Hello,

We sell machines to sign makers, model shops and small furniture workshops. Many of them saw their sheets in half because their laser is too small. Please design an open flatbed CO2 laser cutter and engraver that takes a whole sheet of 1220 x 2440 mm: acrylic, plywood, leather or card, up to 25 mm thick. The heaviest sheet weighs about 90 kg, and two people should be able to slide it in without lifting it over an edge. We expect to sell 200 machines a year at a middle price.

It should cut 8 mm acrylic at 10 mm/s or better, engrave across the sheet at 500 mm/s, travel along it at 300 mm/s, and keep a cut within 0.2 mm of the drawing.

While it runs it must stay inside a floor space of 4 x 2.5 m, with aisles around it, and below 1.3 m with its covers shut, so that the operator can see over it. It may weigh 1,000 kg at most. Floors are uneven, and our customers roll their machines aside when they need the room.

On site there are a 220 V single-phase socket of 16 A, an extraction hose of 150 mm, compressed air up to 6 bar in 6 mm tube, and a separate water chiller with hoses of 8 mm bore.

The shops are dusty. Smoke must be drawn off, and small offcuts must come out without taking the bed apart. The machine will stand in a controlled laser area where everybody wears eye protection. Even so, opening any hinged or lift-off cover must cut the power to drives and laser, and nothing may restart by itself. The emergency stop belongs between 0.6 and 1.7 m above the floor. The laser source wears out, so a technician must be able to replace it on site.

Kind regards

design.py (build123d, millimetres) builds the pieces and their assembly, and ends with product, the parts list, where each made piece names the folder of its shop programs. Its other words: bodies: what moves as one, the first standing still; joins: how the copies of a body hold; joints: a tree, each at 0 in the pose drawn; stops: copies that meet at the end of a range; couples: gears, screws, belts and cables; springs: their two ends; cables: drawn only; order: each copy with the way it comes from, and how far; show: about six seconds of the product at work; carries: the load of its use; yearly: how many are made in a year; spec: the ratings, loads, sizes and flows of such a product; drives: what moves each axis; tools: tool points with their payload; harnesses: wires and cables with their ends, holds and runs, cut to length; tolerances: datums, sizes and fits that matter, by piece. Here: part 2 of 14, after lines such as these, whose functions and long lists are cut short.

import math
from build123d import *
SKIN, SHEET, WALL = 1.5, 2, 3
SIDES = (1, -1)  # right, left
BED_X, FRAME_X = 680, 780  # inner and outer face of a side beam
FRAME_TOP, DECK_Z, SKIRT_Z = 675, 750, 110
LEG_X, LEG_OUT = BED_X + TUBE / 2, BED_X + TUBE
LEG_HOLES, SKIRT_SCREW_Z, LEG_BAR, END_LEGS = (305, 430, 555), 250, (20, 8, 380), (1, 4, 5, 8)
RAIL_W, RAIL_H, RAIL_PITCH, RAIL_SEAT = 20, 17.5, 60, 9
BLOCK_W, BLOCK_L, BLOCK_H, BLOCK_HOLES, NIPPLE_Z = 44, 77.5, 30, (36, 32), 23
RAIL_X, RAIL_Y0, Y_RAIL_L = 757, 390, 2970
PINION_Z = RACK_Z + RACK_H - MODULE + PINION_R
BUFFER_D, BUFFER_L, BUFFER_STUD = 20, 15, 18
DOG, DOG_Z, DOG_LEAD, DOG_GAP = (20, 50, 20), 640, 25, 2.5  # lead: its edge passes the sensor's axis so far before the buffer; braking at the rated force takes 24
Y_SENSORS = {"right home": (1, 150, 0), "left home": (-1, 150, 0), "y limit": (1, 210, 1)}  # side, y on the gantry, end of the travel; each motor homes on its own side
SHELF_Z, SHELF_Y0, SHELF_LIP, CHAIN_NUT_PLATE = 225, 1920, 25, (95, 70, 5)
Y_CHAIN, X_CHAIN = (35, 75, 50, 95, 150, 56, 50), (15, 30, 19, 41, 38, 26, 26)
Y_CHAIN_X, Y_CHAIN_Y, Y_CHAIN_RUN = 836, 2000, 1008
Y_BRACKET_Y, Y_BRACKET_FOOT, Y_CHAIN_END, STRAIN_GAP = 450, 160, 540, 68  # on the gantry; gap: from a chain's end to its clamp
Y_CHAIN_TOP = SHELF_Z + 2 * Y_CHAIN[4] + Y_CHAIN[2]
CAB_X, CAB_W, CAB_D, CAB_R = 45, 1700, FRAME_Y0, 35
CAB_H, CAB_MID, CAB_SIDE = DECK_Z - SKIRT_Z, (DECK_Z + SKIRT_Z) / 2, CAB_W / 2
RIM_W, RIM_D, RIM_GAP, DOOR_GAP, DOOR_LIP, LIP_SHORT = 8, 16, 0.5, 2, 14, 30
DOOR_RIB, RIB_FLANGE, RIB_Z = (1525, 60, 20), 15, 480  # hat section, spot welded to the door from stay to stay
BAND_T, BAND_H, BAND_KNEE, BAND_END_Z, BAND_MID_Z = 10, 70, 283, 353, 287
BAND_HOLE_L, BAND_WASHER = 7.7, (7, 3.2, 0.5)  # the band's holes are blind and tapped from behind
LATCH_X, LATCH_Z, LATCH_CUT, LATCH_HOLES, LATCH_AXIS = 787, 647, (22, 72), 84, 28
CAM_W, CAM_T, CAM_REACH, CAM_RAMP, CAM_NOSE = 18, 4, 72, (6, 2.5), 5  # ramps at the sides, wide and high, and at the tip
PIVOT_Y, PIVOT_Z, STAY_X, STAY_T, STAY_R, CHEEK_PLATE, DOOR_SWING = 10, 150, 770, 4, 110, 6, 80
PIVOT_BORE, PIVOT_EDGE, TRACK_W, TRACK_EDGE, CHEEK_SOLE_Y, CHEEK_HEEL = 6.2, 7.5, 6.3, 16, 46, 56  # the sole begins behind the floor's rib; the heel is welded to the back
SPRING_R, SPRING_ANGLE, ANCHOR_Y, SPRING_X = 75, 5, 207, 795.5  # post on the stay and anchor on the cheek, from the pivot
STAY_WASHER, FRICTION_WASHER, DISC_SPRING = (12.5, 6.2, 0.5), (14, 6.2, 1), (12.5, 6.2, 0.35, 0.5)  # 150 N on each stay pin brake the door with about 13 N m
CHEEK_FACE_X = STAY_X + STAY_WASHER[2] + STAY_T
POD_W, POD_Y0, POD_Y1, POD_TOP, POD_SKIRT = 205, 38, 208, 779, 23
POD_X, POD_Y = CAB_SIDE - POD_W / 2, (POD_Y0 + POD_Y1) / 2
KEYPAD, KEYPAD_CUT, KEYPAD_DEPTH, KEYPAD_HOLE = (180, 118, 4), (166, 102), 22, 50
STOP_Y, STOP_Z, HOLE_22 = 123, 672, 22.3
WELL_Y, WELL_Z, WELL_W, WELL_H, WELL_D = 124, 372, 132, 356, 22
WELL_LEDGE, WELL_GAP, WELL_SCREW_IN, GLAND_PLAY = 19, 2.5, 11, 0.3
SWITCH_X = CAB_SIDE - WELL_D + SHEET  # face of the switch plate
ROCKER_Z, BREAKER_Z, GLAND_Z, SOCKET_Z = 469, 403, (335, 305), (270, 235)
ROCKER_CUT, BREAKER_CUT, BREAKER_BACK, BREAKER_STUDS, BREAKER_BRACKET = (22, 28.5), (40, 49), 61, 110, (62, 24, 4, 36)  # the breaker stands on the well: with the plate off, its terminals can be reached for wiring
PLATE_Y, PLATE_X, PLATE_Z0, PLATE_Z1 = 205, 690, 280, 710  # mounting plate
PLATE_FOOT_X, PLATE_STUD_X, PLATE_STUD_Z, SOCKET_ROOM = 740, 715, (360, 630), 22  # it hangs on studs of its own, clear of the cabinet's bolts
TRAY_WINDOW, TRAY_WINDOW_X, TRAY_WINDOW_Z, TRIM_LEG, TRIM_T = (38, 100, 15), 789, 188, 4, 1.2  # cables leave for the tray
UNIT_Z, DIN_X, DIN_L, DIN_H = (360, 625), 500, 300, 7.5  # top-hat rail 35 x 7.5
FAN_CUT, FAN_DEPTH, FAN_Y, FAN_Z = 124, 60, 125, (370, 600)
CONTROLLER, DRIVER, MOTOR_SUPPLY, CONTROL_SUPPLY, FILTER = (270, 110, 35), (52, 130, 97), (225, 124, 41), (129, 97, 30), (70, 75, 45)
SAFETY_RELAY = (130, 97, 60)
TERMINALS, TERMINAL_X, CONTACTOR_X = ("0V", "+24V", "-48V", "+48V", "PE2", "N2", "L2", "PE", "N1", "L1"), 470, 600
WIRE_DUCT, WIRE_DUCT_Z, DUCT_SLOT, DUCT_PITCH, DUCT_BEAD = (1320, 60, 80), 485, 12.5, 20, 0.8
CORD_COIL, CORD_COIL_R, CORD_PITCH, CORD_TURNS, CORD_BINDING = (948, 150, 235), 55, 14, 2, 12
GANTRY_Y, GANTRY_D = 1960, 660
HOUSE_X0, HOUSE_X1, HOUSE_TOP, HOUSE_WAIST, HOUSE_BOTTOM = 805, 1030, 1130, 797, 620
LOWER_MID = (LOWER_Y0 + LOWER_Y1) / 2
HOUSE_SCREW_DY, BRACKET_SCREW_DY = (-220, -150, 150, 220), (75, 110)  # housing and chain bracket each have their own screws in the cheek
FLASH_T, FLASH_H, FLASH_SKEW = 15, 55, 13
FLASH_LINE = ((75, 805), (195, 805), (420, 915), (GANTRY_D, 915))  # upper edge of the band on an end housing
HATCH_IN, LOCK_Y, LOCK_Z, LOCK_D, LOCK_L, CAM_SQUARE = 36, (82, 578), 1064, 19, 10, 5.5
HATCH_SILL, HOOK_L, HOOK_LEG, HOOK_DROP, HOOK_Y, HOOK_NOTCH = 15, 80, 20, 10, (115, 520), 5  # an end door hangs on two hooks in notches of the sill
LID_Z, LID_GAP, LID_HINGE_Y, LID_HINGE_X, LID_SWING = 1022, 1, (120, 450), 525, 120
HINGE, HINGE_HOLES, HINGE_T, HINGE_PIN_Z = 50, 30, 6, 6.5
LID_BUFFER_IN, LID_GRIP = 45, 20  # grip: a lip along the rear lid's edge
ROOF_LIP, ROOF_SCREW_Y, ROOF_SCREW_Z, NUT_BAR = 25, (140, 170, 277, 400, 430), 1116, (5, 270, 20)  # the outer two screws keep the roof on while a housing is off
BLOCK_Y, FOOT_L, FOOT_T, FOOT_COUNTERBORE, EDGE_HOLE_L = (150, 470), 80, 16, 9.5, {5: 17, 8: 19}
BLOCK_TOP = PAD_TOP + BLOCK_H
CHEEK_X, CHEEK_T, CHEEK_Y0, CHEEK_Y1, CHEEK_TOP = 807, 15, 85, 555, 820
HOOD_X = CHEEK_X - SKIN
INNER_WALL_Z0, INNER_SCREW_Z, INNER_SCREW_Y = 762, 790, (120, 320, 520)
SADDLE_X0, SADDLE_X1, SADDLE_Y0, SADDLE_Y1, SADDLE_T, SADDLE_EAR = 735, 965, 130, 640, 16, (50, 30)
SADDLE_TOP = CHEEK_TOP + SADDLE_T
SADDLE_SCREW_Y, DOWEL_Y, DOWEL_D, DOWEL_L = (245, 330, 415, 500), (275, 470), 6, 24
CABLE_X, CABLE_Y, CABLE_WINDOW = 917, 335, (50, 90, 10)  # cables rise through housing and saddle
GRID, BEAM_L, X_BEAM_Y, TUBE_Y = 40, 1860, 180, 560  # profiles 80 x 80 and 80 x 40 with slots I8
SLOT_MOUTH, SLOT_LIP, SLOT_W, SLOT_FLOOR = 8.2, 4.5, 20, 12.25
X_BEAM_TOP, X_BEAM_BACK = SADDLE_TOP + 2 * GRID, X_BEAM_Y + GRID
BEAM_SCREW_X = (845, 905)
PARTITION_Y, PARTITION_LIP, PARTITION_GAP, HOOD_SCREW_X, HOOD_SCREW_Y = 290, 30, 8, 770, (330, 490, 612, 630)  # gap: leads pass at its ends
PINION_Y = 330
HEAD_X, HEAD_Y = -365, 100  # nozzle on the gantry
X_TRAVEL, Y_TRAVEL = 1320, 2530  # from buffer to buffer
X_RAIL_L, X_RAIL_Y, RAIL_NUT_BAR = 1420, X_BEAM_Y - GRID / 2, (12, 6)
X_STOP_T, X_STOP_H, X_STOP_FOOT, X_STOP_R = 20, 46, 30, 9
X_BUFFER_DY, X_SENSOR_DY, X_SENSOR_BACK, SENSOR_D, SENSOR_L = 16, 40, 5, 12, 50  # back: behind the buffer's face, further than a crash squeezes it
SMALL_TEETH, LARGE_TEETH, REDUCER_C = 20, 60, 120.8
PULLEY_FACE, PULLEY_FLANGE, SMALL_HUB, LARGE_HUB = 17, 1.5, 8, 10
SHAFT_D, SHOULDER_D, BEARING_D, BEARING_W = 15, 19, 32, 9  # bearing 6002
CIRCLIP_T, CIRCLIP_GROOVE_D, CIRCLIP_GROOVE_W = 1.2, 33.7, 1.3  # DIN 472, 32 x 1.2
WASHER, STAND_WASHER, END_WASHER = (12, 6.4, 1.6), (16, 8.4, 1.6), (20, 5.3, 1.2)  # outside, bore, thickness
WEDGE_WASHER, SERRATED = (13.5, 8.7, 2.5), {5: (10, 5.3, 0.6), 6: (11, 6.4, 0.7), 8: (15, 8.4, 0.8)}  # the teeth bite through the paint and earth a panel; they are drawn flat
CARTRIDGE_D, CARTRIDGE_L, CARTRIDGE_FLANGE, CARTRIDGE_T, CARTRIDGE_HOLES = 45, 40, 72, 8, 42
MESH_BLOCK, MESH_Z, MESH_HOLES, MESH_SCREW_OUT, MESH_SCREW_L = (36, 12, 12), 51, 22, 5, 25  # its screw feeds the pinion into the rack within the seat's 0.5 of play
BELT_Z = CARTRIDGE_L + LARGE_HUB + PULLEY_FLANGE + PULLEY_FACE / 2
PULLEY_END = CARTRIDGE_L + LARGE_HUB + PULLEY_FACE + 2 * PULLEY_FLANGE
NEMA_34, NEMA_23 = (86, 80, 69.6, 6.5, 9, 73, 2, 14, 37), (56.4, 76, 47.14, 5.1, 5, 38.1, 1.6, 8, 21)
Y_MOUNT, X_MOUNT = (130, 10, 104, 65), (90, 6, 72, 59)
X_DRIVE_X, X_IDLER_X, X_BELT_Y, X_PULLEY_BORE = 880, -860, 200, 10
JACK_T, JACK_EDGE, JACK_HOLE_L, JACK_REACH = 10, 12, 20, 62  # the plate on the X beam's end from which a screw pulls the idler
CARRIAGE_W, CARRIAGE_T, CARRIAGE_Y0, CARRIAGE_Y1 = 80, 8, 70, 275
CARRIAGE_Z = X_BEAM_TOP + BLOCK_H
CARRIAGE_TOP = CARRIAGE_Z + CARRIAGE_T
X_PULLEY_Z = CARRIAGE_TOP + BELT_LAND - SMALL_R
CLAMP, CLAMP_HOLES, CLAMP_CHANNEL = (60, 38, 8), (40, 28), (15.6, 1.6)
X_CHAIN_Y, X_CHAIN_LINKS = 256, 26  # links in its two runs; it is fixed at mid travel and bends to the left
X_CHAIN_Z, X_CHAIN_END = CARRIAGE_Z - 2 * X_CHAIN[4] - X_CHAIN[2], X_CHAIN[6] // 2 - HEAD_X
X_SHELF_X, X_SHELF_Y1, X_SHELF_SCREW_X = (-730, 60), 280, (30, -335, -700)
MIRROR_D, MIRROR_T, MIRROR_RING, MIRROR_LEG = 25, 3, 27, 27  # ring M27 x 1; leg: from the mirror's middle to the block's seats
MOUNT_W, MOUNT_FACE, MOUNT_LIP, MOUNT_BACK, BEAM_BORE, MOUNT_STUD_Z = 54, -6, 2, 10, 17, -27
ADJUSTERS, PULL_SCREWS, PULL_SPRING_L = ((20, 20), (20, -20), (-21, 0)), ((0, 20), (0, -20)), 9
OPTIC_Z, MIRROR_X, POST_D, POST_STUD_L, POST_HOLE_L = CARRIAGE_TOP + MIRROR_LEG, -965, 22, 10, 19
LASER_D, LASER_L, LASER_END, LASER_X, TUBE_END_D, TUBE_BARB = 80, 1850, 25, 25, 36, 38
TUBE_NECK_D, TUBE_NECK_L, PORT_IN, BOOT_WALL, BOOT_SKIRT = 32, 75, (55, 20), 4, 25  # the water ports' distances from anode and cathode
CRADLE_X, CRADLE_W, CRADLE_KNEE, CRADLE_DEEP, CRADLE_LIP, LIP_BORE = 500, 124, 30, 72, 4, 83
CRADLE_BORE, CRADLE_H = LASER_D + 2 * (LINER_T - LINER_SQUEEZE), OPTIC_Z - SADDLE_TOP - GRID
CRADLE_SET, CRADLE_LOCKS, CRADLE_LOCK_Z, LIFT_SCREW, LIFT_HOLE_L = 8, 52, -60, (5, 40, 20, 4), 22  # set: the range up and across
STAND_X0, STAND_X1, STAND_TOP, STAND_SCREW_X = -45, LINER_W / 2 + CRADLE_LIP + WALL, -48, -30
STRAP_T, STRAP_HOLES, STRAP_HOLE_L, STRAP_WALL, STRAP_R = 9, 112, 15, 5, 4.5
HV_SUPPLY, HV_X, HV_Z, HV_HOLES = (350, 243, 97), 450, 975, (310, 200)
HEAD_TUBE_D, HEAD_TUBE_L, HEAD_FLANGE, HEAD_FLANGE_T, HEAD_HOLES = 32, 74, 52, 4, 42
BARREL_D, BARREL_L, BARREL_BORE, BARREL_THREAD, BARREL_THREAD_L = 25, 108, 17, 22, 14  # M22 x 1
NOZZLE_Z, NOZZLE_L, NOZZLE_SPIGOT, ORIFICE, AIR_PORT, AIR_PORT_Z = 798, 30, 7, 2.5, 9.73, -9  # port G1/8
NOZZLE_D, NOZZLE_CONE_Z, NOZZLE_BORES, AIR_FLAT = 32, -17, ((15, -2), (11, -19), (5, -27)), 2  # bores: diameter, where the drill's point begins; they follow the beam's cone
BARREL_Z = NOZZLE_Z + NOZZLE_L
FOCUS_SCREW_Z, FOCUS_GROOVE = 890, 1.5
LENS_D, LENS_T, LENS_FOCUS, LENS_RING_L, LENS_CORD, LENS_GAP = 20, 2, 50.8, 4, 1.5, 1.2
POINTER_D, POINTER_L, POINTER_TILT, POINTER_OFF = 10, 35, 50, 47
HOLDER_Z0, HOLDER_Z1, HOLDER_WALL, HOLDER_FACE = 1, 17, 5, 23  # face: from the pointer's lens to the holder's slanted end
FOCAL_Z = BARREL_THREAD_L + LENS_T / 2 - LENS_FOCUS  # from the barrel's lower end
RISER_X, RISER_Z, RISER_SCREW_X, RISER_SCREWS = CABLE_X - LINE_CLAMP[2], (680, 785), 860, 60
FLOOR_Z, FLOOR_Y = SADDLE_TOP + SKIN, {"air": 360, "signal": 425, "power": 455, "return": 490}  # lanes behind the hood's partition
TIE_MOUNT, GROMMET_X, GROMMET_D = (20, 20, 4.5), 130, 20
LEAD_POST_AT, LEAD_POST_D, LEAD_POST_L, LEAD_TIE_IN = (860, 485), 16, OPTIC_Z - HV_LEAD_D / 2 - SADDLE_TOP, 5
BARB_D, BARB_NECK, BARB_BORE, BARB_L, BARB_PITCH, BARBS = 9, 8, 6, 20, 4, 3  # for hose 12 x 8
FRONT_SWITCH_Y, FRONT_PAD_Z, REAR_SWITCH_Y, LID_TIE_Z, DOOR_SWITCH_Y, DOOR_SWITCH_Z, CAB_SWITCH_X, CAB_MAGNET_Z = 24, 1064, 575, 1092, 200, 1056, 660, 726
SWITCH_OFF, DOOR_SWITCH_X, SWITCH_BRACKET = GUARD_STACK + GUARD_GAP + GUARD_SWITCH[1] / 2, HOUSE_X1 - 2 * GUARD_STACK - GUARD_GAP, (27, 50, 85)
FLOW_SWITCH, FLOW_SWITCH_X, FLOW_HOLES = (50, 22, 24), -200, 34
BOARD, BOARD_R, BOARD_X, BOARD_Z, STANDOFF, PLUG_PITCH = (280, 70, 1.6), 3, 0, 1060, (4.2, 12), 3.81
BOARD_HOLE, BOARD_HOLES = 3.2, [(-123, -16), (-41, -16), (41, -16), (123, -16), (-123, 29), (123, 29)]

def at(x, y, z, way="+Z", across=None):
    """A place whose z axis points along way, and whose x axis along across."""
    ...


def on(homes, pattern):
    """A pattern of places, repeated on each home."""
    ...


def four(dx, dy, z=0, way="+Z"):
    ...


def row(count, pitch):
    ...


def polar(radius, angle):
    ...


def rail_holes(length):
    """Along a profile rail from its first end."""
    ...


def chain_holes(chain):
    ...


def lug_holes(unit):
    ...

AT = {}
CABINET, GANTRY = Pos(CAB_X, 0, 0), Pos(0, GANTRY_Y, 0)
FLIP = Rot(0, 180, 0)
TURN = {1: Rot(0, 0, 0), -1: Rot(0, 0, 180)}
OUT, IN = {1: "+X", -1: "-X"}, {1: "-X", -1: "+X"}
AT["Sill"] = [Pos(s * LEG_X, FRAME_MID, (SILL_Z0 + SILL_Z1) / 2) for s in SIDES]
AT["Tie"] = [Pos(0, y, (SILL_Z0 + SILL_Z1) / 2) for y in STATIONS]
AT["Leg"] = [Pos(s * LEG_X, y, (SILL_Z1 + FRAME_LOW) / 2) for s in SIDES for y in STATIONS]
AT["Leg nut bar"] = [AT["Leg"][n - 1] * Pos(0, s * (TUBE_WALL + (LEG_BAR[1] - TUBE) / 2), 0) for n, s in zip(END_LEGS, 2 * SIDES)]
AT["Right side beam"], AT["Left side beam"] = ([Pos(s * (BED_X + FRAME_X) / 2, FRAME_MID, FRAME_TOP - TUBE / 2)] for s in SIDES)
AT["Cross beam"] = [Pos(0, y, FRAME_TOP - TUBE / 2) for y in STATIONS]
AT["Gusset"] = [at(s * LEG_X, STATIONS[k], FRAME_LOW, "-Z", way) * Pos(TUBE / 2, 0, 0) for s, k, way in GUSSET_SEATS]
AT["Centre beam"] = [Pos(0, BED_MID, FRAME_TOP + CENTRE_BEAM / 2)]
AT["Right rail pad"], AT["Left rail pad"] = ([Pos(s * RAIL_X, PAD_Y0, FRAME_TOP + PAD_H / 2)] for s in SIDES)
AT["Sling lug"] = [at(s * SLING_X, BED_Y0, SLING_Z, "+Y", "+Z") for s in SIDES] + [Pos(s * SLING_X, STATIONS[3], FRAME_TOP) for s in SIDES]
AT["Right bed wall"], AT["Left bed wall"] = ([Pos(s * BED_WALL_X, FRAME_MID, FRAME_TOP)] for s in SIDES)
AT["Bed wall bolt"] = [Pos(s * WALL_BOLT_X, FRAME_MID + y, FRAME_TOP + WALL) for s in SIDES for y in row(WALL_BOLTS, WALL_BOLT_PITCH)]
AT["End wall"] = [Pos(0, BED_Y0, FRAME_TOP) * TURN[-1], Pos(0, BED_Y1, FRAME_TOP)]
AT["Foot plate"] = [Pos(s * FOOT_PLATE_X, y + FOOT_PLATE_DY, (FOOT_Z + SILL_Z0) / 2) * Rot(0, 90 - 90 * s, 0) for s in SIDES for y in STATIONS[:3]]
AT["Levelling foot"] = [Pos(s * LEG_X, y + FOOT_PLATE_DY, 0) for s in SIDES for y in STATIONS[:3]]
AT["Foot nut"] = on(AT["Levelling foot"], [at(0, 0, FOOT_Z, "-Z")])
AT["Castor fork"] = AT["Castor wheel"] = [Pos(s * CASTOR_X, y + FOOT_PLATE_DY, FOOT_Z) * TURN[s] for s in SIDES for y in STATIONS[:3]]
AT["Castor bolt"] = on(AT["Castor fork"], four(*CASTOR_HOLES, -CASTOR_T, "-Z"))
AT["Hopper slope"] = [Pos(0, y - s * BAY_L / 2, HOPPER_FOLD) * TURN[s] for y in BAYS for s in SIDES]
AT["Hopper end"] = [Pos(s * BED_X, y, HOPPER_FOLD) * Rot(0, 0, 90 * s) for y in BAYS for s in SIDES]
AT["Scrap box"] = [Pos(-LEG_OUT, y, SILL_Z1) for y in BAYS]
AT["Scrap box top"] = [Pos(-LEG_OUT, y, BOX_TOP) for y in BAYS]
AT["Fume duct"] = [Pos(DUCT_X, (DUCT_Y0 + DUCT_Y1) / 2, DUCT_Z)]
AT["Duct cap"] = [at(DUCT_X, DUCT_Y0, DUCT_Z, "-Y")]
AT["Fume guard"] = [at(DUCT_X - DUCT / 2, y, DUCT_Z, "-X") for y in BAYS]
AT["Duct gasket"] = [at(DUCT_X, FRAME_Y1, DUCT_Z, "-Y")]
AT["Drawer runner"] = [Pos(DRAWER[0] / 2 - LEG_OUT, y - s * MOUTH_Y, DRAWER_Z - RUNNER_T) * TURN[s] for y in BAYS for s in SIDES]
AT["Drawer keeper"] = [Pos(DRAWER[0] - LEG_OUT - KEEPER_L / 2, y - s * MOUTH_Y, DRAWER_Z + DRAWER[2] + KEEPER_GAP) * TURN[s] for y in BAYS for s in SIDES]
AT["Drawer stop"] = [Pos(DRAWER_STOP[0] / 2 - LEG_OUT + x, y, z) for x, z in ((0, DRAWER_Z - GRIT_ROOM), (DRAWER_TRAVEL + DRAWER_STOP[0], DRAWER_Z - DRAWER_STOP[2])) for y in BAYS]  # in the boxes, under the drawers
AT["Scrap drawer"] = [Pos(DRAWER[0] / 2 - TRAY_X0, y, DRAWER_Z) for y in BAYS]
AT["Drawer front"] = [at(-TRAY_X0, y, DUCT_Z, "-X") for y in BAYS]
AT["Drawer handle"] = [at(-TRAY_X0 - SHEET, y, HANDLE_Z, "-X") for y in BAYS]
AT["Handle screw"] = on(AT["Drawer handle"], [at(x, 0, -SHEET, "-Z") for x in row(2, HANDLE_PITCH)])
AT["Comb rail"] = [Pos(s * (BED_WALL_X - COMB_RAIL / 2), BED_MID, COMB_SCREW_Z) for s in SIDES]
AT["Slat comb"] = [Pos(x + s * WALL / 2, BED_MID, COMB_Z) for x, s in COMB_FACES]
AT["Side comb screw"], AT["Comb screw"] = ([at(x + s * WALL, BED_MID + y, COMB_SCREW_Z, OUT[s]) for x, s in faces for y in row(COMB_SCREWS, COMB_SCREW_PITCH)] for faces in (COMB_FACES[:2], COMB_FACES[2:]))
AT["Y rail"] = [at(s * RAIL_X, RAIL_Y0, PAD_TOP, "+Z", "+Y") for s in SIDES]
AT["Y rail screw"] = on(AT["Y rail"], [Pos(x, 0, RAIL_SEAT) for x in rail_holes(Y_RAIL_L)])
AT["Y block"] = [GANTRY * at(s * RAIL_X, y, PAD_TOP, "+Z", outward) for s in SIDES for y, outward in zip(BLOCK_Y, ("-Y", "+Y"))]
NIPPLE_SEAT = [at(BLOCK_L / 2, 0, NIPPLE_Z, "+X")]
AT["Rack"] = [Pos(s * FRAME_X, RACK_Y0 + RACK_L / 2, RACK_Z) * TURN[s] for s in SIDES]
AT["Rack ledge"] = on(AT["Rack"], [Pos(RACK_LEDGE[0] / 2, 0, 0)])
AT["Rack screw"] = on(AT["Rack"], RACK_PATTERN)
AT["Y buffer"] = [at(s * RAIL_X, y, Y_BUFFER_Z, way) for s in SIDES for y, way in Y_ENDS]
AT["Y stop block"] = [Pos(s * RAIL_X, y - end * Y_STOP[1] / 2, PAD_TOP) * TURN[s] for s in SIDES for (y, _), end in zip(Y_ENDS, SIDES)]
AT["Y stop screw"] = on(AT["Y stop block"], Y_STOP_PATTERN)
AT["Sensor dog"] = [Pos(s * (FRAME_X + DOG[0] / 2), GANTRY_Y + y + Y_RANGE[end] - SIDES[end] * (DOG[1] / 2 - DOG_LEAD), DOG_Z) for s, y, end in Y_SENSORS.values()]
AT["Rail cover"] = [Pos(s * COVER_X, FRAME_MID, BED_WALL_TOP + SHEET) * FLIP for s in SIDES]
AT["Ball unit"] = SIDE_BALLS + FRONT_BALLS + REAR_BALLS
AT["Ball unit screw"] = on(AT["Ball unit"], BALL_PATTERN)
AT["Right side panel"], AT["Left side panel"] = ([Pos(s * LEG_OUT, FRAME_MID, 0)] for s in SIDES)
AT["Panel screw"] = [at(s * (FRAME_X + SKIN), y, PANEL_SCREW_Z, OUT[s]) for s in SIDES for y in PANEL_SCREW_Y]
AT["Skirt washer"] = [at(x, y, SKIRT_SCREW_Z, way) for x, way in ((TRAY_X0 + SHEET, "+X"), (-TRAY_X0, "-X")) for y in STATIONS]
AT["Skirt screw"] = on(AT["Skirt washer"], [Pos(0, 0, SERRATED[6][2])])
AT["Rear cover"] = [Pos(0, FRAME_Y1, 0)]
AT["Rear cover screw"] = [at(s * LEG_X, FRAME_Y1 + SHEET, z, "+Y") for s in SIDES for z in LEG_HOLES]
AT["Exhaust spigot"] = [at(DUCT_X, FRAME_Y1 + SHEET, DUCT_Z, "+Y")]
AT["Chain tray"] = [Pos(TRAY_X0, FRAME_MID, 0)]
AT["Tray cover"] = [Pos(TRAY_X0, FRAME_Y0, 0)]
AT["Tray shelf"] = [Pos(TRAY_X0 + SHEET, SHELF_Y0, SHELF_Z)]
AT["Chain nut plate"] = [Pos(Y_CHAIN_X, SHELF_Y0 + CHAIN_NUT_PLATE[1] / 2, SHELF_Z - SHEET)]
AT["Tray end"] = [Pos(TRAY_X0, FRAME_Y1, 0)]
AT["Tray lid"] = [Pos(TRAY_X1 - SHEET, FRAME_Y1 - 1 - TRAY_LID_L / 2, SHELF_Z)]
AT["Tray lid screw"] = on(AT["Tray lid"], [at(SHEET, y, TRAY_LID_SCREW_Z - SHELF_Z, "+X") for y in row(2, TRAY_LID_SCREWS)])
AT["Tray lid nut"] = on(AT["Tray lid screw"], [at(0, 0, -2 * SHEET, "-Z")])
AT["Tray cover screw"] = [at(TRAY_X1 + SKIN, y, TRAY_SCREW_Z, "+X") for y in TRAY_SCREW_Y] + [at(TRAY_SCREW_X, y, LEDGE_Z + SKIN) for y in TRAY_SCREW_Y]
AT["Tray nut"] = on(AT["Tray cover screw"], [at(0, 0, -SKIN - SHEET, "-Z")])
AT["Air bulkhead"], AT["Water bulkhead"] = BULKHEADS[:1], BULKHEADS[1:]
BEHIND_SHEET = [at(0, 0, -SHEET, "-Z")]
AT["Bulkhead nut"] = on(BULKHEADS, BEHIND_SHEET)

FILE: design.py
AT["Y cable chain"] = [at(Y_CHAIN_X, Y_CHAIN_Y, SHELF_Z, "+Z", "+Y")]
AT["Y chain screw"] = on(AT["Y cable chain"], chain_holes(Y_CHAIN))

# ---- Cabinet
for name in ("Cabinet shell", "Cabinet floor", "Cabinet back", "Cabinet rim", "Cabinet door", "Door band"):
    AT[name] = [CABINET]
AT["Band washer"] = [CABINET * at(s * x, SKIN, z - BAND_H / 2, "+Y") for s in SIDES for x, z in ((100, BAND_MID_Z), (400, 300), (700, 335))]
AT["Band screw"] = on(AT["Band washer"], [Pos(0, 0, BAND_WASHER[2])])
AT["Door rib"] = [at(CAB_X, SKIN, RIB_Z, "+Y")]
AT["Door stay"] = [CABINET * Pos(s * (STAY_X - CHEEK_PLATE / 2), PIVOT_Y, PIVOT_Z) for s in SIDES]
AT["Hinge cheek"] = [CABINET * Pos(s * (CHEEK_FACE_X - STAY_T / 2), PIVOT_Y, PIVOT_Z) for s in SIDES]
AT["Floor rib"] = [CABINET * Pos(0, CHEEK_SOLE_Y, 0)]
AT["Door pivot"], AT["Stay pin"] = ([CABINET * at(s * STAY_X, PIVOT_Y + y, PIVOT_Z, OUT[s]) for s in SIDES] for y in (0, STAY_R))
AT["Stay washer"] = AT["Stay pin"]
AT["Friction washer"] = on(AT["Stay pin"], [Pos(0, 0, CHEEK_FACE_X - STAY_X)])
AT["Disc spring"] = on(AT["Friction washer"], [Pos(0, 0, FRICTION_WASHER[2])])
SPRING_ENDS = [Vector(0, PIVOT_Y, PIVOT_Z) + (0, *spot) for spot in ((ANCHOR_Y, 0), polar(SPRING_R, SPRING_ANGLE))]
SPRING_SPAN = SPRING_ENDS[1] - SPRING_ENDS[0]
AT["Spring anchor"], AT["Spring post"] = ([CABINET * at(s * x, end.Y, end.Z, OUT[s]) for s in SIDES] for x, end in zip((CHEEK_FACE_X, STAY_X), SPRING_ENDS))
AT["Anchor screw"] = on(AT["Spring anchor"], [at(0, 0, -STAY_T, "-Z")]) + on(AT["Spring post"], [at(0, 0, -CHEEK_PLATE, "-Z")])
AT["Door spring"] = [CABINET * Location(Plane(SPRING_ENDS[0] + (s * SPRING_X, 0, 0), x_dir=SPRING_SPAN.cross(Vector(1, 0, 0)), z_dir=SPRING_SPAN)) for s in SIDES]
AT["Latch body"] = [CABINET * at(s * LATCH_X, 0, LATCH_Z, "-Y") for s in SIDES]
AT["Latch lever"] = on(AT["Latch body"], [Pos(0, LATCH_AXIS, 0)])
AT["Latch cam"] = on(AT["Latch lever"], [Pos(0, 0, -RIM_D)])
AT["Latch cam screw"] = on(AT["Latch cam"], [at(0, 0, -CAM_T, "-Z")])
AT["Latch screw"] = on(AT["Latch body"], [at(0, y, -SKIN, "-Z") for y in row(2, LATCH_HOLES)])
AT["Keypad"] = AT["Keypad display"] = [CABINET * Pos(POD_X, POD_Y, POD_TOP)]
AT["Keypad key"] = on(AT["Keypad"], [Pos(x - 5, -35, KEYPAD[2]) for x in row(7, 23)] + [Pos(54 + x, 18 + y, KEYPAD[2]) for x in row(3, 21) for y in row(3, 22)])
AT["Keypad pod"] = on(AT["Keypad"], [FLIP])
KEYPAD_SOCKET = at(0, 0, -KEYPAD_DEPTH, "-Z")
AT["Stop legend"] = [CABINET * at(CAB_SIDE, STOP_Y, STOP_Z, "+X")]
AT["Stop button"] = AT["Stop button head"] = on(AT["Stop legend"], [Pos(0, 0, 1)])
AT["Stop contacts"] = on(AT["Stop legend"], BEHIND_SHEET)
AT["Switch plate"] = [CABINET * at(SWITCH_X, WELL_Y, WELL_Z, "+X")]
AT["Switch well"] = on(AT["Switch plate"], [Pos(0, 0, -2 * SHEET)])
SWITCH_PATTERN = [Pos(x, y, 0) for x in row(2, WELL_W - 2 * WELL_SCREW_IN) for y in row(3, WELL_H / 2 - WELL_SCREW_IN)]
AT["Switch plate screw"] = on(AT["Switch plate"], SWITCH_PATTERN)
AT["Well nut"] = on(AT["Switch plate screw"], [at(0, 0, -2 * SHEET, "-Z")])
AT["Rocker switch"] = AT["Rocker"] = on(AT["Switch plate"], [Pos(0, ROCKER_Z - WELL_Z, 0)])
AT["Breaker frame"] = on(AT["Switch plate"], [Pos(0, BREAKER_Z - WELL_Z, 0)])
AT["Breaker bracket"] = on(AT["Switch plate"], [Pos(0, BREAKER_Z - WELL_Z, -2 * SHEET) * TURN[s] for s in SIDES])
AT["Breaker rail"] = on(AT["Breaker bracket"][:1], [Pos(0, 0, -BREAKER_BACK - DIN_H)])
AT["Main breaker"] = AT["Breaker toggle"] = on(AT["Breaker bracket"][:1], [Pos(0, 0, -BREAKER_BACK)])
AT["Breaker stud"] = on(AT["Breaker bracket"][:1], [at(x, 0, SHEET, "-Z") for x in row(2, BREAKER_STUDS)])
AT["Breaker nut"] = on(AT["Breaker stud"], [Pos(0, 0, SHEET + SKIN)])
AT["Mains gland"], AT["Signal gland"] = (on(AT["Switch plate"], [Pos(0, z - WELL_Z, 0)]) for z in GLAND_Z)
AT["Mains plug"] = [Pos(*CORD_COIL) * at(CORD_PITCH * (0.5 - CORD_TURNS), CORD_COIL_R, 35, "+Z", "+Y")]
AT["Top door seal"] = [at(CAB_X, RIM_D, DECK_Z - SHEET, "+Y")]
AT["Side door seal"] = [at(CAB_X + s * (CAB_SIDE - SHEET), RIM_D, CAB_MID, "+Y", way) for s, way in zip(SIDES, ("-Z", "+Z"))]
AT["Mains gland nut"], AT["Gland nut"] = on(AT["Mains gland"], BEHIND_SHEET), on(AT["Signal gland"], BEHIND_SHEET)
AT["USB socket"], AT["LAN socket"] = (on(AT["Switch plate"], [Pos(0, z - WELL_Z, 0)]) for z in SOCKET_Z)
AT["Socket nut"] = on(AT["USB socket"] + AT["LAN socket"], BEHIND_SHEET)
AT["Filter fan"], AT["Outlet filter"] = ([CABINET * at(-CAB_SIDE, FAN_Y, z, "-X")] for z in FAN_Z)
AT["Mounting plate"] = [Pos(0, PLATE_Y, 0)]
AT["Edge trim"] = [at(TRAY_WINDOW_X, CAB_D, TRAY_WINDOW_Z, "-Y")]
AT["Hanger bolt"], AT["Cabinet washer"] = ([at(s * LEG_X, CAB_D - SHEET, z, "-Y") for s in SIDES for z in heights] for heights in (LEG_HOLES[2:], LEG_HOLES[:2]))
AT["Cabinet bolt"] = on(AT["Cabinet washer"], [Pos(0, 0, SERRATED[8][2])])
AT["Plate stud"] = [at(s * PLATE_STUD_X, CAB_D, z, "-Y") for s in SIDES for z in PLATE_STUD_Z]
AT["Plate nut"] = on(AT["Plate stud"], [Pos(0, 0, 2 * SHEET)])
UNITS = {"Controller": (CONTROLLER, [(140, UNIT_Z[1])]), "Stepper driver": (DRIVER, [(x - 400, UNIT_Z[1]) for x in row(3, 120)]),
         "Motor supply": (MOTOR_SUPPLY, [(-400, UNIT_Z[0])]), "Control supply": (CONTROL_SUPPLY, [(240, UNIT_Z[0])]), "Mains filter": (FILTER, [(580, UNIT_Z[0])]),
         "Safety relay": (SAFETY_RELAY, [(430, UNIT_Z[0])])}
for name, (unit, spots) in UNITS.items():
    AT[name] = [at(x, PLATE_Y, z, "-Y", "+X" if z > WIRE_DUCT_Z else "-X") for x, z in spots]
AT["DIN rail"] = [at(DIN_X, PLATE_Y, UNIT_Z[1], "-Y")]
DIN_PATTERN = [Pos(x, 0, 1) for x in row(2, DIN_L - 20)]
AT["Wire duct"] = AT["Wire duct cover"] = [at(0, PLATE_Y, WIRE_DUCT_Z, "-Y")]
WIRE_DUCT_PATTERN = [Pos(x, 0, SHEET) for x in row(4, 420)]
AT["Unit screw"] = [p for name, (unit, _) in UNITS.items() for p in on(AT[name], lug_holes(unit))] + on(AT["DIN rail"], DIN_PATTERN) + on(AT["Wire duct"], WIRE_DUCT_PATTERN)
AT["Unit nut"] = [at(screw.position.X, PLATE_Y + SHEET, screw.position.Z, "+Y") for screw in AT["Unit screw"]]
AT["Contactor"] = on(AT["DIN rail"], [Pos(CONTACTOR_X - DIN_X, 0, DIN_H)])
AT["Terminal"] = on(AT["DIN rail"], [Pos(TERMINAL_X - DIN_X + x, 0, DIN_H) for x in row(len(TERMINALS), DUCT_PITCH)])
AT["Rail end stop"] = [AT["Terminal"][0] * Pos(-15, 0, 0), AT["Contactor"][0] * Pos(27.5, 0, 0)]

# ---- Gantry structure
AT["Gantry foot"] = [GANTRY * Pos(s * RAIL_X, y, BLOCK_TOP) * TURN[s] for s in SIDES for y in BLOCK_Y]
FOOT_PATTERN = four(*BLOCK_HOLES[::-1], 7)
FOOT_BOLTS = [at(CHEEK_X + CHEEK_T - RAIL_X, y, FOOT_T / 2, "+X") for y in row(2, 50)]
AT["Y block screw"], AT["Foot screw"] = on(AT["Gantry foot"], FOOT_PATTERN), on(AT["Gantry foot"], FOOT_BOLTS)
AT["Y grease nipple"] = on(AT["Y block"], NIPPLE_SEAT)
AT["Gantry cheek"] = [GANTRY * Pos(s * (CHEEK_X + CHEEK_T / 2), PINION_Y, PINION_Z) for s in SIDES]
AT["Foot dowel"] = on(AT["Gantry foot"], [at(CHEEK_X - RAIL_X - DOWEL_L / 2, 0, FOOT_T / 2, "+X")])
AT["Y sensor"] = [GANTRY * at(s * (FRAME_X + DOG[0] + DOG_GAP), y, DOG_Z, OUT[s]) for s, y, _ in Y_SENSORS.values()]
AT["Saddle"] = [GANTRY * Pos(s * SADDLE_X0, 0, CHEEK_TOP + SADDLE_T / 2) * Rot(0, 90 - 90 * s, 0) for s in SIDES]
AT["Saddle screw"] = [GANTRY * Pos(s * (CHEEK_X + CHEEK_T / 2), y, SADDLE_TOP) for s in SIDES for y in SADDLE_SCREW_Y]
AT["Saddle dowel"] = [GANTRY * Pos(s * (CHEEK_X + CHEEK_T / 2), y, CHEEK_TOP - DOWEL_L / 2) for s in SIDES for y in DOWEL_Y]
AT["Inner wall"] = [GANTRY * Pos(s * (CHEEK_X - SKIN / 2), 0, 0) for s in SIDES]
AT["Inner wall screw"] = [GANTRY * at(s * HOOD_X, y, INNER_SCREW_Z, IN[s]) for s in SIDES for y in INNER_SCREW_Y]
AT["X beam"], AT["Tube beam"] = [GANTRY * Pos(0, X_BEAM_Y, SADDLE_TOP + GRID)], [GANTRY * Pos(0, TUBE_Y, SADDLE_TOP + GRID / 2)]
AT["Beam washer"] = [GANTRY * at(s * x, y + dy, CHEEK_TOP, "-Z") for s in SIDES for x in BEAM_SCREW_X for y in (X_BEAM_Y, TUBE_Y) for dy in row(2, GRID)]
AT["Beam screw"] = on(AT["Beam washer"], [Pos(0, 0, WEDGE_WASHER[2])])

# ---- Reducers: right Y, left Y, X
REDUCERS = [GANTRY * at(s * CHEEK_X, PINION_Y, PINION_Z, OUT[s]) for s in SIDES] + [GANTRY * at(X_DRIVE_X, X_BEAM_BACK, X_PULLEY_Z, "+Y", "+Z")]
Y_REDUCERS, X_REDUCER = REDUCERS[:2], REDUCERS[2:]
AT["Bearing housing"], AT["Pinion shaft"], AT["X shaft"], AT["X drive plate"] = REDUCERS, Y_REDUCERS, X_REDUCER, X_REDUCER
CARTRIDGE_PATTERN = four(CARTRIDGE_HOLES, CARTRIDGE_HOLES, CHEEK_T + CARTRIDGE_T)
AT["Bearing housing screw"] = on(REDUCERS, CARTRIDGE_PATTERN)
AT["Mesh block"] = [GANTRY * at(s * (CHEEK_X + CHEEK_T), PINION_Y, PINION_Z + MESH_Z, OUT[s]) for s in SIDES]
MESH_PATTERN = [Pos(x, 0, MESH_BLOCK[2]) for x in row(2, MESH_HOLES)]
AT["Mesh block screw"] = on(AT["Mesh block"], MESH_PATTERN)
AT["Mesh screw"] = [GANTRY * Pos(s * (CHEEK_X + CHEEK_T + MESH_SCREW_OUT), PINION_Y, PINION_Z + CARTRIDGE_FLANGE / 2 + MESH_SCREW_L) for s in SIDES]
AT["Bearing outer ring"] = AT["Bearing inner ring"] = on(REDUCERS, [at(0, 0, BEARING_W, "-Z"), Pos(0, 0, CARTRIDGE_L - BEARING_W)])
AT["Large pulley"] = on(REDUCERS, [Pos(0, 0, CARTRIDGE_L)])
AT["Bearing circlip"] = on(REDUCERS, [at(0, 0, BEARING_W + CIRCLIP_T, "-Z"), Pos(0, 0, CARTRIDGE_L - BEARING_W - CIRCLIP_T)])
AT["Bearing spacer"] = on(REDUCERS, [Pos(0, 0, BEARING_W)])
AT["End washer"] = on(REDUCERS, [Pos(0, 0, PULLEY_END)])
AT["End screw"] = on(AT["End washer"], [Pos(0, 0, END_WASHER[2])])
KEY_PLACE = at(SHAFT_D / 2 - 3, 0, (CARTRIDGE_L + PULLEY_END) / 2, "+X", "+Z")
AT["Shaft key"] = on(REDUCERS, [KEY_PLACE])
AT["Hub set screw"] = on(AT["Large pulley"], [at(0, SHAFT_D / 2 + 8, LARGE_HUB / 2, "+Y")])
MOTOR_PULLEY = Pos(REDUCER_C, 0, BELT_Z + PULLEY_FACE / 2 + PULLEY_FLANGE + SMALL_HUB) * FLIP
for axis, homes, mount, motor, turns in (("Y", Y_REDUCERS, Y_MOUNT, NEMA_34, (0, 180)), ("X", X_REDUCER, X_MOUNT, NEMA_23, (-90,))):
    AT[f"{axis} motor plate"] = on(homes, [Pos(REDUCER_C, 0, CHEEK_T + mount[3])])
    AT[f"{axis} spacer"] = on(AT[f"{axis} motor plate"], four(mount[2], mount[2], -mount[3]))
    AT[f"{axis} plate washer"] = on(AT[f"{axis} motor plate"], four(mount[2], mount[2], mount[1]))
    AT[f"{axis} spacer screw"] = on(AT[f"{axis} plate washer"], [Pos(0, 0, WASHER[2])])
    AT[f"{axis} motor shaft"] = on(AT[f"{axis} motor plate"], [Pos(0, 0, mount[1]) * FLIP])
    AT[f"{axis} motor"] = [place * Rot(0, 0, turn) for place, turn in zip(AT[f"{axis} motor shaft"], turns)]
    AT[f"{axis} motor screw"] = on(AT[f"{axis} motor plate"], four(motor[2], motor[2], mount[1] + motor[4]))
    AT[f"{axis} motor pulley"] = on(homes, [MOTOR_PULLEY])
AT["Reducer belt"] = on(REDUCERS, [Pos(0, 0, BELT_Z)])
X_PULLEY_END = X_BELT_Y - X_BEAM_BACK + PULLEY_FACE / 2 + PULLEY_FLANGE + SMALL_HUB
AT["X drive pulley"] = on(X_REDUCER, [Pos(0, 0, X_PULLEY_END) * FLIP])
AT["Pulley set screw"] = [home * at(0, seat + 5, SMALL_HUB / 2, "+Y") for name, seat in (("Y motor pulley", 7), ("X motor pulley", 3.5), ("X drive pulley", 4.5)) for home in AT[name]]

# ---- X axis
AT["X rail"] = [GANTRY * Pos(-X_RAIL_L / 2, X_RAIL_Y, X_BEAM_TOP)]
AT["Rail nut bar"] = [GANTRY * Pos(0, X_RAIL_Y, X_BEAM_TOP - SLOT_LIP)]
X_STOP_X = (X_TRAVEL + CARRIAGE_W) / 2 + BUFFER_L
AT["Right X stop"], AT["Left X stop"] = ([GANTRY * Pos(s * X_STOP_X, X_RAIL_Y, X_BEAM_TOP)] for s in SIDES)
AT["X stop screw"] = [GANTRY * Pos(s * (X_STOP_X + X_STOP_T + x), X_RAIL_Y, X_BEAM_TOP + RAIL_SEAT) for s in SIDES for x in (8, 22)]
AT["X rail screw"] = on(AT["X rail"], [Pos(x, 0, RAIL_SEAT) for x in rail_holes(X_RAIL_L)])
AT["X buffer"] = [GANTRY * at(s * X_STOP_X, X_RAIL_Y - X_BUFFER_DY, CARRIAGE_Z + CARRIAGE_T / 2, IN[s]) for s in SIDES]
AT["X sensor"] = [GANTRY * at(s * (X_STOP_X - BUFFER_L + X_SENSOR_BACK), X_RAIL_Y - X_SENSOR_DY, CARRIAGE_Z + CARRIAGE_T / 2, OUT[s]) for s in SIDES]
AT["Sensor nut"] = on(AT["X sensor"], [Pos(0, 0, BUFFER_L - X_SENSOR_BACK + X_STOP_T)]) + [GANTRY * at(s * (CHEEK_X + CHEEK_T), y, DOG_Z, OUT[s]) for s, y, _ in Y_SENSORS.values()]
AT["Idler plate"] = [GANTRY * at(X_IDLER_X, X_BEAM_BACK, X_PULLEY_Z, "+Y", "+Z")]
BACK_SLOTS = [Pos(SADDLE_TOP + GRID + z - X_PULLEY_Z, y, CHEEK_T) for z in row(2, GRID) for y in row(2, 60)]
AT["Plate screw"] = on(X_REDUCER + AT["Idler plate"], BACK_SLOTS)
AT["Idler axle"] = on(AT["Idler plate"], [FLIP])
AT["Idler pulley"] = on(AT["Idler axle"], [Pos(0, 0, -X_PULLEY_END)])
AT["Jack plate"] = [GANTRY * at(-BEAM_L / 2, X_BEAM_Y + GRID / 2, SADDLE_TOP + GRID, "-X")]
JACK_PATTERN, JACK_SEAT = [Pos(0, y, JACK_T) for y in row(2, GRID)], Pos((GRID + CHEEK_T) / 2, 0, JACK_T)
AT["Jack plate screw"], AT["Jack screw"] = on(AT["Jack plate"], JACK_PATTERN), on(AT["Jack plate"], [JACK_SEAT])
AT["X belt"] = [GANTRY * at(X_IDLER_X, X_BELT_Y, X_PULLEY_Z, "-Y")]
AT["X block"] = [GANTRY * Pos(HEAD_X, X_RAIL_Y, X_BEAM_TOP)]
AT["X grease nipple"] = on(AT["X block"], NIPPLE_SEAT)
AT["Carriage plate"] = AT["Head tube"] = [GANTRY * Pos(HEAD_X, HEAD_Y, CARRIAGE_Z)]
AT["X block screw"] = on(AT["X block"], four(*BLOCK_HOLES, BLOCK_H + CARRIAGE_T - 1))
AT["Belt clamp"] = [GANTRY * Pos(HEAD_X, X_BELT_Y, CARRIAGE_TOP)]
AT["Belt clamp screw"] = on(AT["Belt clamp"], four(*CLAMP_HOLES, CLAMP[2]))
AT["X chain shelf"] = [GANTRY * Pos(0, X_BEAM_BACK, X_CHAIN_Z - SHEET)]
AT["X shelf screw"] = [GANTRY * at(x, X_BEAM_BACK + SHEET, X_BEAM_TOP - GRID / 2, "+Y") for x in X_SHELF_SCREW_X]
AT["X cable chain"] = [GANTRY * at(0, X_CHAIN_Y, X_CHAIN_Z, "+Z", "-X")]
AT["X chain screw"] = on(AT["X cable chain"], chain_holes(X_CHAIN))
AT["X chain upper run"] = [GANTRY * at(-X_CHAIN_END, X_CHAIN_Y, CARRIAGE_Z, "-Z", "-X")]
AT["X chain end screw"] = on(AT["X chain upper run"], chain_holes(X_CHAIN))

# ---- Tube, mirrors and head
AT["Laser tube"] = [GANTRY * at(LASER_X, TUBE_Y, OPTIC_Z, "+X")]
WATER_PORTS = [at(0, 0, s * (LASER_L / 2 - LASER_END - inset), "+Y") for s, inset in zip(SIDES, PORT_IN)]
AT["Tube end"] = [GANTRY * at(LASER_X + s * (LASER_L / 2 - LASER_END), TUBE_Y, OPTIC_Z, OUT[s]) for s in SIDES]
AT["Cradle stand"] = AT["Tube cradle"] = AT["Tube strap"] = [GANTRY * Pos(LASER_X + s * CRADLE_X, TUBE_Y, OPTIC_Z) * TURN[s] for s in SIDES]
AT["Tube liner"] = on(AT["Tube cradle"], [at(0, 0, 0, "+X")])
STAND_PATTERN = [Pos(STAND_SCREW_X, y, WALL - CRADLE_H) for y in row(2, GRID)]
CRADLE_PATTERN = [at(STAND_X1, y, CRADLE_LOCK_Z, "+X") for y in row(2, CRADLE_LOCKS)]
STRAP_PATTERN = [Pos(0, y, STRAP_T) for y in row(2, STRAP_HOLES)]
for name, pattern in (("Stand", STAND_PATTERN), ("Cradle", CRADLE_PATTERN)):
    AT[f"{name} washer"] = on(AT["Cradle stand"], pattern)
    AT[f"{name} screw"] = on(AT[f"{name} washer"], [Pos(0, 0, WASHER[2])])
AT["Lift screw"] = on(AT["Cradle stand"], [at(0, 0, WALL - CRADLE_H + LIFT_SCREW[1] + LIFT_SCREW[3], "-Z")])
AT["Strap screw"] = on(AT["Tube cradle"], STRAP_PATTERN)
SLOT_SCREWS = (("Beam washer", SADDLE_T, 0), ("Plate screw", CHEEK_T, 90), ("X shelf screw", SHEET, 0), ("Stand screw", WALL + WASHER[2], 0))  # what each grips, the slot's turn
AT["Slot nut"] = [place * Pos(0, 0, -grip - SLOT_LIP) * Rot(0, 0, turn) for name, grip, turn in SLOT_SCREWS for place in AT[name]]
AT["Mirror"] = AT["Mirror block"] = AT["Mirror plate"] = [
    GANTRY * Location(Plane((MIRROR_X, TUBE_Y, OPTIC_Z), x_dir=(-1, -1, 0), z_dir=(-1, 1, 0))),
    GANTRY * Location(Plane((MIRROR_X, HEAD_Y, OPTIC_Z), x_dir=(1, -1, 0), z_dir=(-1, -1, 0))),
    GANTRY * Location(Plane((HEAD_X, HEAD_Y, OPTIC_Z), x_dir=(-1, 0, 1), z_dir=(1, 0, 1)))]
AT["Mirror ring"] = on(AT["Mirror"], [Pos(0, 0, MIRROR_T)])
AT["Mirror adjuster"] = on(AT["Mirror"], [Pos(x, y, MOUNT_FACE) for x, y in ADJUSTERS])
AT["Adjuster nut"] = on(AT["Mirror"], [Pos(x, y, MOUNT_BACK) for x, y in ADJUSTERS])
AT["Mirror spring"] = on(AT["Mirror"], [Pos(x, y, MOUNT_BACK) for x, y in PULL_SCREWS])
AT["Spring screw"] = on(AT["Mirror spring"], [Pos(0, 0, PULL_SPRING_L)])
MOUNT_STUD = at(0, -MOUNT_W / 2, MOUNT_STUD_Z, "-Y")
POST_L = OPTIC_Z - MOUNT_W / 2 - SADDLE_TOP
AT["Mirror post"] = on(AT["Mirror"][:2], [MOUNT_STUD * at(0, 0, POST_L, "-Z")])
AT["Post screw"] = on(AT["Mirror post"], [at(0, 0, -SADDLE_T, "-Z")])
HEAD_PATTERN = [at(0, y, -HEAD_FLANGE_T, "-Z") for y in row(2, HEAD_HOLES)]

AT["Head screw"] = on(AT["Head tube"], HEAD_PATTERN)
AT["Lens barrel"] = AT["Nozzle"] = AT["Pointer holder"] = [GANTRY * Pos(HEAD_X, HEAD_Y, BARREL_Z)]
AT["Lens"] = on(AT["Lens barrel"], [Pos(0, 0, BARREL_THREAD_L)])
AT["Lens seal"], AT["Lens ring"] = (on(AT["Lens"], [Pos(0, 0, -z)]) for z in (LENS_GAP / 2, LENS_GAP))
AT["Focus screw"] = [GANTRY * at(HEAD_X, HEAD_Y - BARREL_D / 2 + FOCUS_GROOVE, FOCUS_SCREW_Z, "-Y")]
AIR_SEAT = at(0, AIR_FLAT - NOZZLE_D / 2, AIR_PORT_Z, "-Y")
ELBOW_OUTLET = at(0, 20, 13, "+Y")
AT["Air elbow"] = on(AT["Nozzle"], [AIR_SEAT * Rot(0, 0, 90)])
POINTER_PLACE = Pos(0, 0, FOCAL_Z) * Rot(0, -POINTER_TILT, 0) * Pos(0, 0, POINTER_OFF)
AT["Red pointer"] = on(AT["Pointer holder"], [POINTER_PLACE])
HOLDER_PATTERN = [at(BARREL_D / 2 + HOLDER_WALL, 0, HOLDER_Z1 - HOLDER_WALL, "+X"), POINTER_PLACE * at(0, -POINTER_D / 2 - HOLDER_WALL, HOLDER_FACE - HOLDER_WALL, "-Y")]
AT["Holder set screw"] = on(AT["Pointer holder"], HOLDER_PATTERN)

# ---- Hood and end housings
AT["Hood partition"], AT["Hood back"] = [GANTRY * Pos(0, PARTITION_Y, SADDLE_TOP)], [GANTRY * Pos(0, GANTRY_D, SADDLE_TOP)]
AT["Hood washer"] = [GANTRY * Pos(s * HOOD_SCREW_X, y, SADDLE_TOP + SKIN) for s in SIDES for y in HOOD_SCREW_Y]
AT["Hood screw"] = on(AT["Hood washer"], [Pos(0, 0, SERRATED[5][2])])
AT["Laser supply"] = [GANTRY * at(HV_X, PARTITION_Y + SKIN, HV_Z, "+Y")]
AT["Laser supply screw"] = on(AT["Laser supply"], four(*HV_HOLES, -SKIN, "-Z"))
HV_OUTLET = at(HV_SUPPLY[0] / 2 + 25, -60, HV_SUPPLY[2] / 2, "+X")
HV_PORTS = {port: (at(-HV_SUPPLY[0] / 2 - 12, y, 38, "-X"), kind, count) for port, y, kind, count in (("control", 22, "pluggable 3.81", 5), ("mains", 60, "pluggable 5.08", 3), ("cathode", 90, "ferrule", 1))}
AT["Hood roof"] = [GANTRY * Pos(0, sum(LID_HINGE_Y) / 2, HOUSE_TOP) * FLIP]
AT["Roof washer"] = [GANTRY * at(s * (HOOD_X - sheets * SKIN), y, ROOF_SCREW_Z, IN[s]) for s in SIDES for y, sheets in zip(ROOF_SCREW_Y, (1, 1, 2, 1, 1))]
AT["Roof screw"] = on(AT["Roof washer"], [Pos(0, 0, SERRATED[5][2])])
AT["Wall nut"] = [GANTRY * at(s * CHEEK_X, ROOF_SCREW_Y[k], ROOF_SCREW_Z, OUT[s]) for s in SIDES for k in (0, -1)]
AT["Front lid"], AT["Rear lid"] = ([GANTRY * Pos(0, y, HOUSE_TOP) * TURN[s]] for y, s in zip(LID_HINGE_Y, (-1, 1)))
AT["Lid buffer"] = [GANTRY * at(s * HOOD_X, y, HOUSE_TOP - SKIN - BUFFER_D / 2, IN[s]) for s in SIDES for y in (LID_BUFFER_IN, GANTRY_D - LID_BUFFER_IN)]
AT["Lid buffer nut"] = on(AT["Lid buffer"], [at(0, 0, -SKIN, "-Z")])
AT["Hinge fixed leaf"] = AT["Hinge moving leaf"] = on(AT["Front lid"] + AT["Rear lid"], [Pos(s * LID_HINGE_X, 0, 0) for s in SIDES])
for name, side in (("Roof hinge", -1), ("Lid hinge", 1)):
    AT[f"{name} screw"] = on(AT["Hinge fixed leaf"], [Pos(x, side * HINGE_HOLES / 2, HINGE_T) for x in row(2, HINGE_HOLES)])
    AT[f"{name} nut"] = on(AT[f"{name} screw"], [at(0, 0, -HINGE_T - SKIN, "-Z")])
AT["Upper housing"] = [GANTRY * Pos(s * (HOUSE_X0 + HOUSE_X1) / 2, 0, 0) for s in SIDES]
AT["Lower housing"], AT["Left lower housing"] = ([GANTRY * Pos(s * (HOUSE_X0 + HOUSE_X1) / 2, LOWER_MID, HOUSE_BOTTOM) * TURN[s]] for s in SIDES)
AT["Outer wall"] = [GANTRY * Pos(s * (HOUSE_X1 - SKIN / 2), 0, 0) for s in SIDES]
AT["Housing nut bar"] = [GANTRY * Pos(s * (CHEEK_X + NUT_BAR[0] / 2), sum(LID_HINGE_Y) / 2, HOUSE_TOP - SKIN) for s in SIDES]
AT["Switch bracket"] = [GANTRY * Pos(s * DOOR_SWITCH_X, DOOR_SWITCH_Y, HOUSE_TOP - SKIN) * TURN[s] for s in SIDES]
AT["End door"] = [GANTRY * Pos(s * (HOUSE_X1 + SKIN / 2), 0, 0) for s in SIDES]
AT["Door hook"] = [GANTRY * Pos(s * HOUSE_X1, y, z + HATCH_SILL + SKIN + 0.2) * TURN[s] for s in SIDES for y, (_, z) in zip(HOOK_Y, FLASH_LINE[1:])]
AT["Right housing band"], AT["Left housing band"] = ([GANTRY * Pos(s * HOUSE_X1, 0, 0)] for s in SIDES)
AT["Housing band screw"] = [GANTRY * at(s * (HOUSE_X1 - SKIN), y + dy, z - FLASH_H / 2, IN[s]) for s in SIDES for (y, z), dy in zip(FLASH_LINE, (25, 0, 15, -30))]
AT["Lock barrel"] = AT["Lock wing"] = [GANTRY * at(s * (HOUSE_X1 + SKIN), y, LOCK_Z, OUT[s], "+Z") for s in SIDES for y in LOCK_Y]
AT["Lock cam"] = on(AT["Lock wing"], [Pos(0, 0, -LOCK_L)])
AT["Lock cam screw"] = on(AT["Lock cam"], BEHIND_SHEET)
AT["Lock nut"] = on(AT["Lock barrel"], [at(0, 0, -SKIN, "-Z")])
AT["Y chain bracket"] = [GANTRY * Pos(Y_CHAIN_X, Y_BRACKET_Y, HOUSE_BOTTOM + SKIN)]
AT["Chain bracket screw"] = [GANTRY * at(CHEEK_X + CHEEK_T / 2, LOWER_MID + y, HOUSE_BOTTOM + SKIN - WALL, "-Z") for y in BRACKET_SCREW_DY]
AT["Y chain upper run"] = [GANTRY * at(Y_CHAIN_X, Y_CHAIN_END, Y_CHAIN_TOP, "-Z", "+Y")]
AT["Y chain end screw"] = on(AT["Y chain upper run"], chain_holes(Y_CHAIN))
AT["Housing screw"] = [GANTRY * at(s * (CHEEK_X + CHEEK_T / 2), LOWER_MID + y, HOUSE_BOTTOM, "-Z") for s in SIDES for y in HOUSE_SCREW_DY]

# ---- Electrics on the gantry
AT["Cable riser"] = [GANTRY * Pos(RISER_X, CABLE_Y, CHEEK_TOP)]
AT["Riser screw"] = [GANTRY * at(RISER_SCREW_X, CABLE_Y + y, CHEEK_TOP - WALL, "-Z") for y in row(2, RISER_SCREWS)]
AT["Interlock board"] = [GANTRY * at(BOARD_X, PARTITION_Y + STANDOFF[1], BOARD_Z, "+Y", "-X")]
AT["Board standoff"], AT["Board screw"] = (on(AT["Interlock board"], [Pos(x, y, z) for x, y in BOARD_HOLES]) for z in (-STANDOFF[1], BOARD[2]))
AT["Flow switch"] = [GANTRY * Pos(FLOW_SWITCH_X, FLOOR_Y["return"], FLOOR_Z)]
FLOW_PATTERN = [Pos(0, y, WALL) for y in row(2, FLOW_HOLES)]
FLOW_TAILS = [at(s * (FLOW_SWITCH[0] / 2 + BARB_L), 0, FLOW_SWITCH[2] / 2, OUT[s], "+Z") for s in SIDES]
AT["Flow switch screw"] = on(AT["Flow switch"], FLOW_PATTERN)
AT["Flow switch nut"] = on(AT["Flow switch screw"], [at(0, 0, -WALL - SKIN, "-Z")])
X_LINE_Z = X_CHAIN_Z + X_CHAIN[2] / 2
AT["Grommet"] = [GANTRY * at(GROMMET_X, PARTITION_Y + SKIN, X_LINE_Z, "+Y")]
AT["Anode cap"] = AT["Tube end"][:1]
AT["HV plug"] = on(AT["Laser supply"], [HV_OUTLET])
AT["Lead post"] = [GANTRY * Pos(*LEAD_POST_AT, SADDLE_TOP)]
AT["Lead post screw"] = on(AT["Lead post"], [at(0, 0, -SADDLE_T, "-Z")])
TUBE_TERMINAL = at(-TUBE_END_D / 2, 0, LASER_END / 2, "-X")
RIDERS = ["Y block", *list(AT)[list(AT).index("Gantry foot"):]]  # all that is placed from the gantry's feet to here

# ---- Fittings on several bodies: the copy that carries each, and its place
CLAMP_SEATS = [("Tray shelf-1", Pos(Y_CHAIN_X, Y_CHAIN_Y - STRAIN_GAP, SHELF_Z)), ("Y chain bracket-1", GANTRY * at(Y_CHAIN_X, Y_CHAIN_END - STRAIN_GAP, Y_CHAIN_TOP, "-Z"))]
CLAMP_SEATS += [("Cable riser-1", GANTRY * at(RISER_X, CABLE_Y, z, "+X")) for z in RISER_Z]
STUD_SEATS = [("Cabinet floor-1", at(640, 195, SKIRT_Z + SHEET)), ("Cabinet floor-1", at(520, 60, SKIRT_Z + SHEET)), ("Cabinet door-1", at(690, SKIN, 180, "+Y", "-X")),
              ("Hood partition-1", GANTRY * at(215, 385, FLOOR_Z, "+Z", "+Y")), ("Cabinet back-1", at(845, CAB_D - SHEET, 236, "-Y", "+Z")),
              ("Switch plate-1", CABINET * at(SWITCH_X - SHEET, 158, 335, "-X", "-Z")), ("Hood roof-1", GANTRY * at(-280, 415, HOUSE_TOP - SKIN, "-Z"))]
STUD_SEATS += [("Hood roof-1", GANTRY * at(-280, 155, HOUSE_TOP - SKIN, "-Z"))]
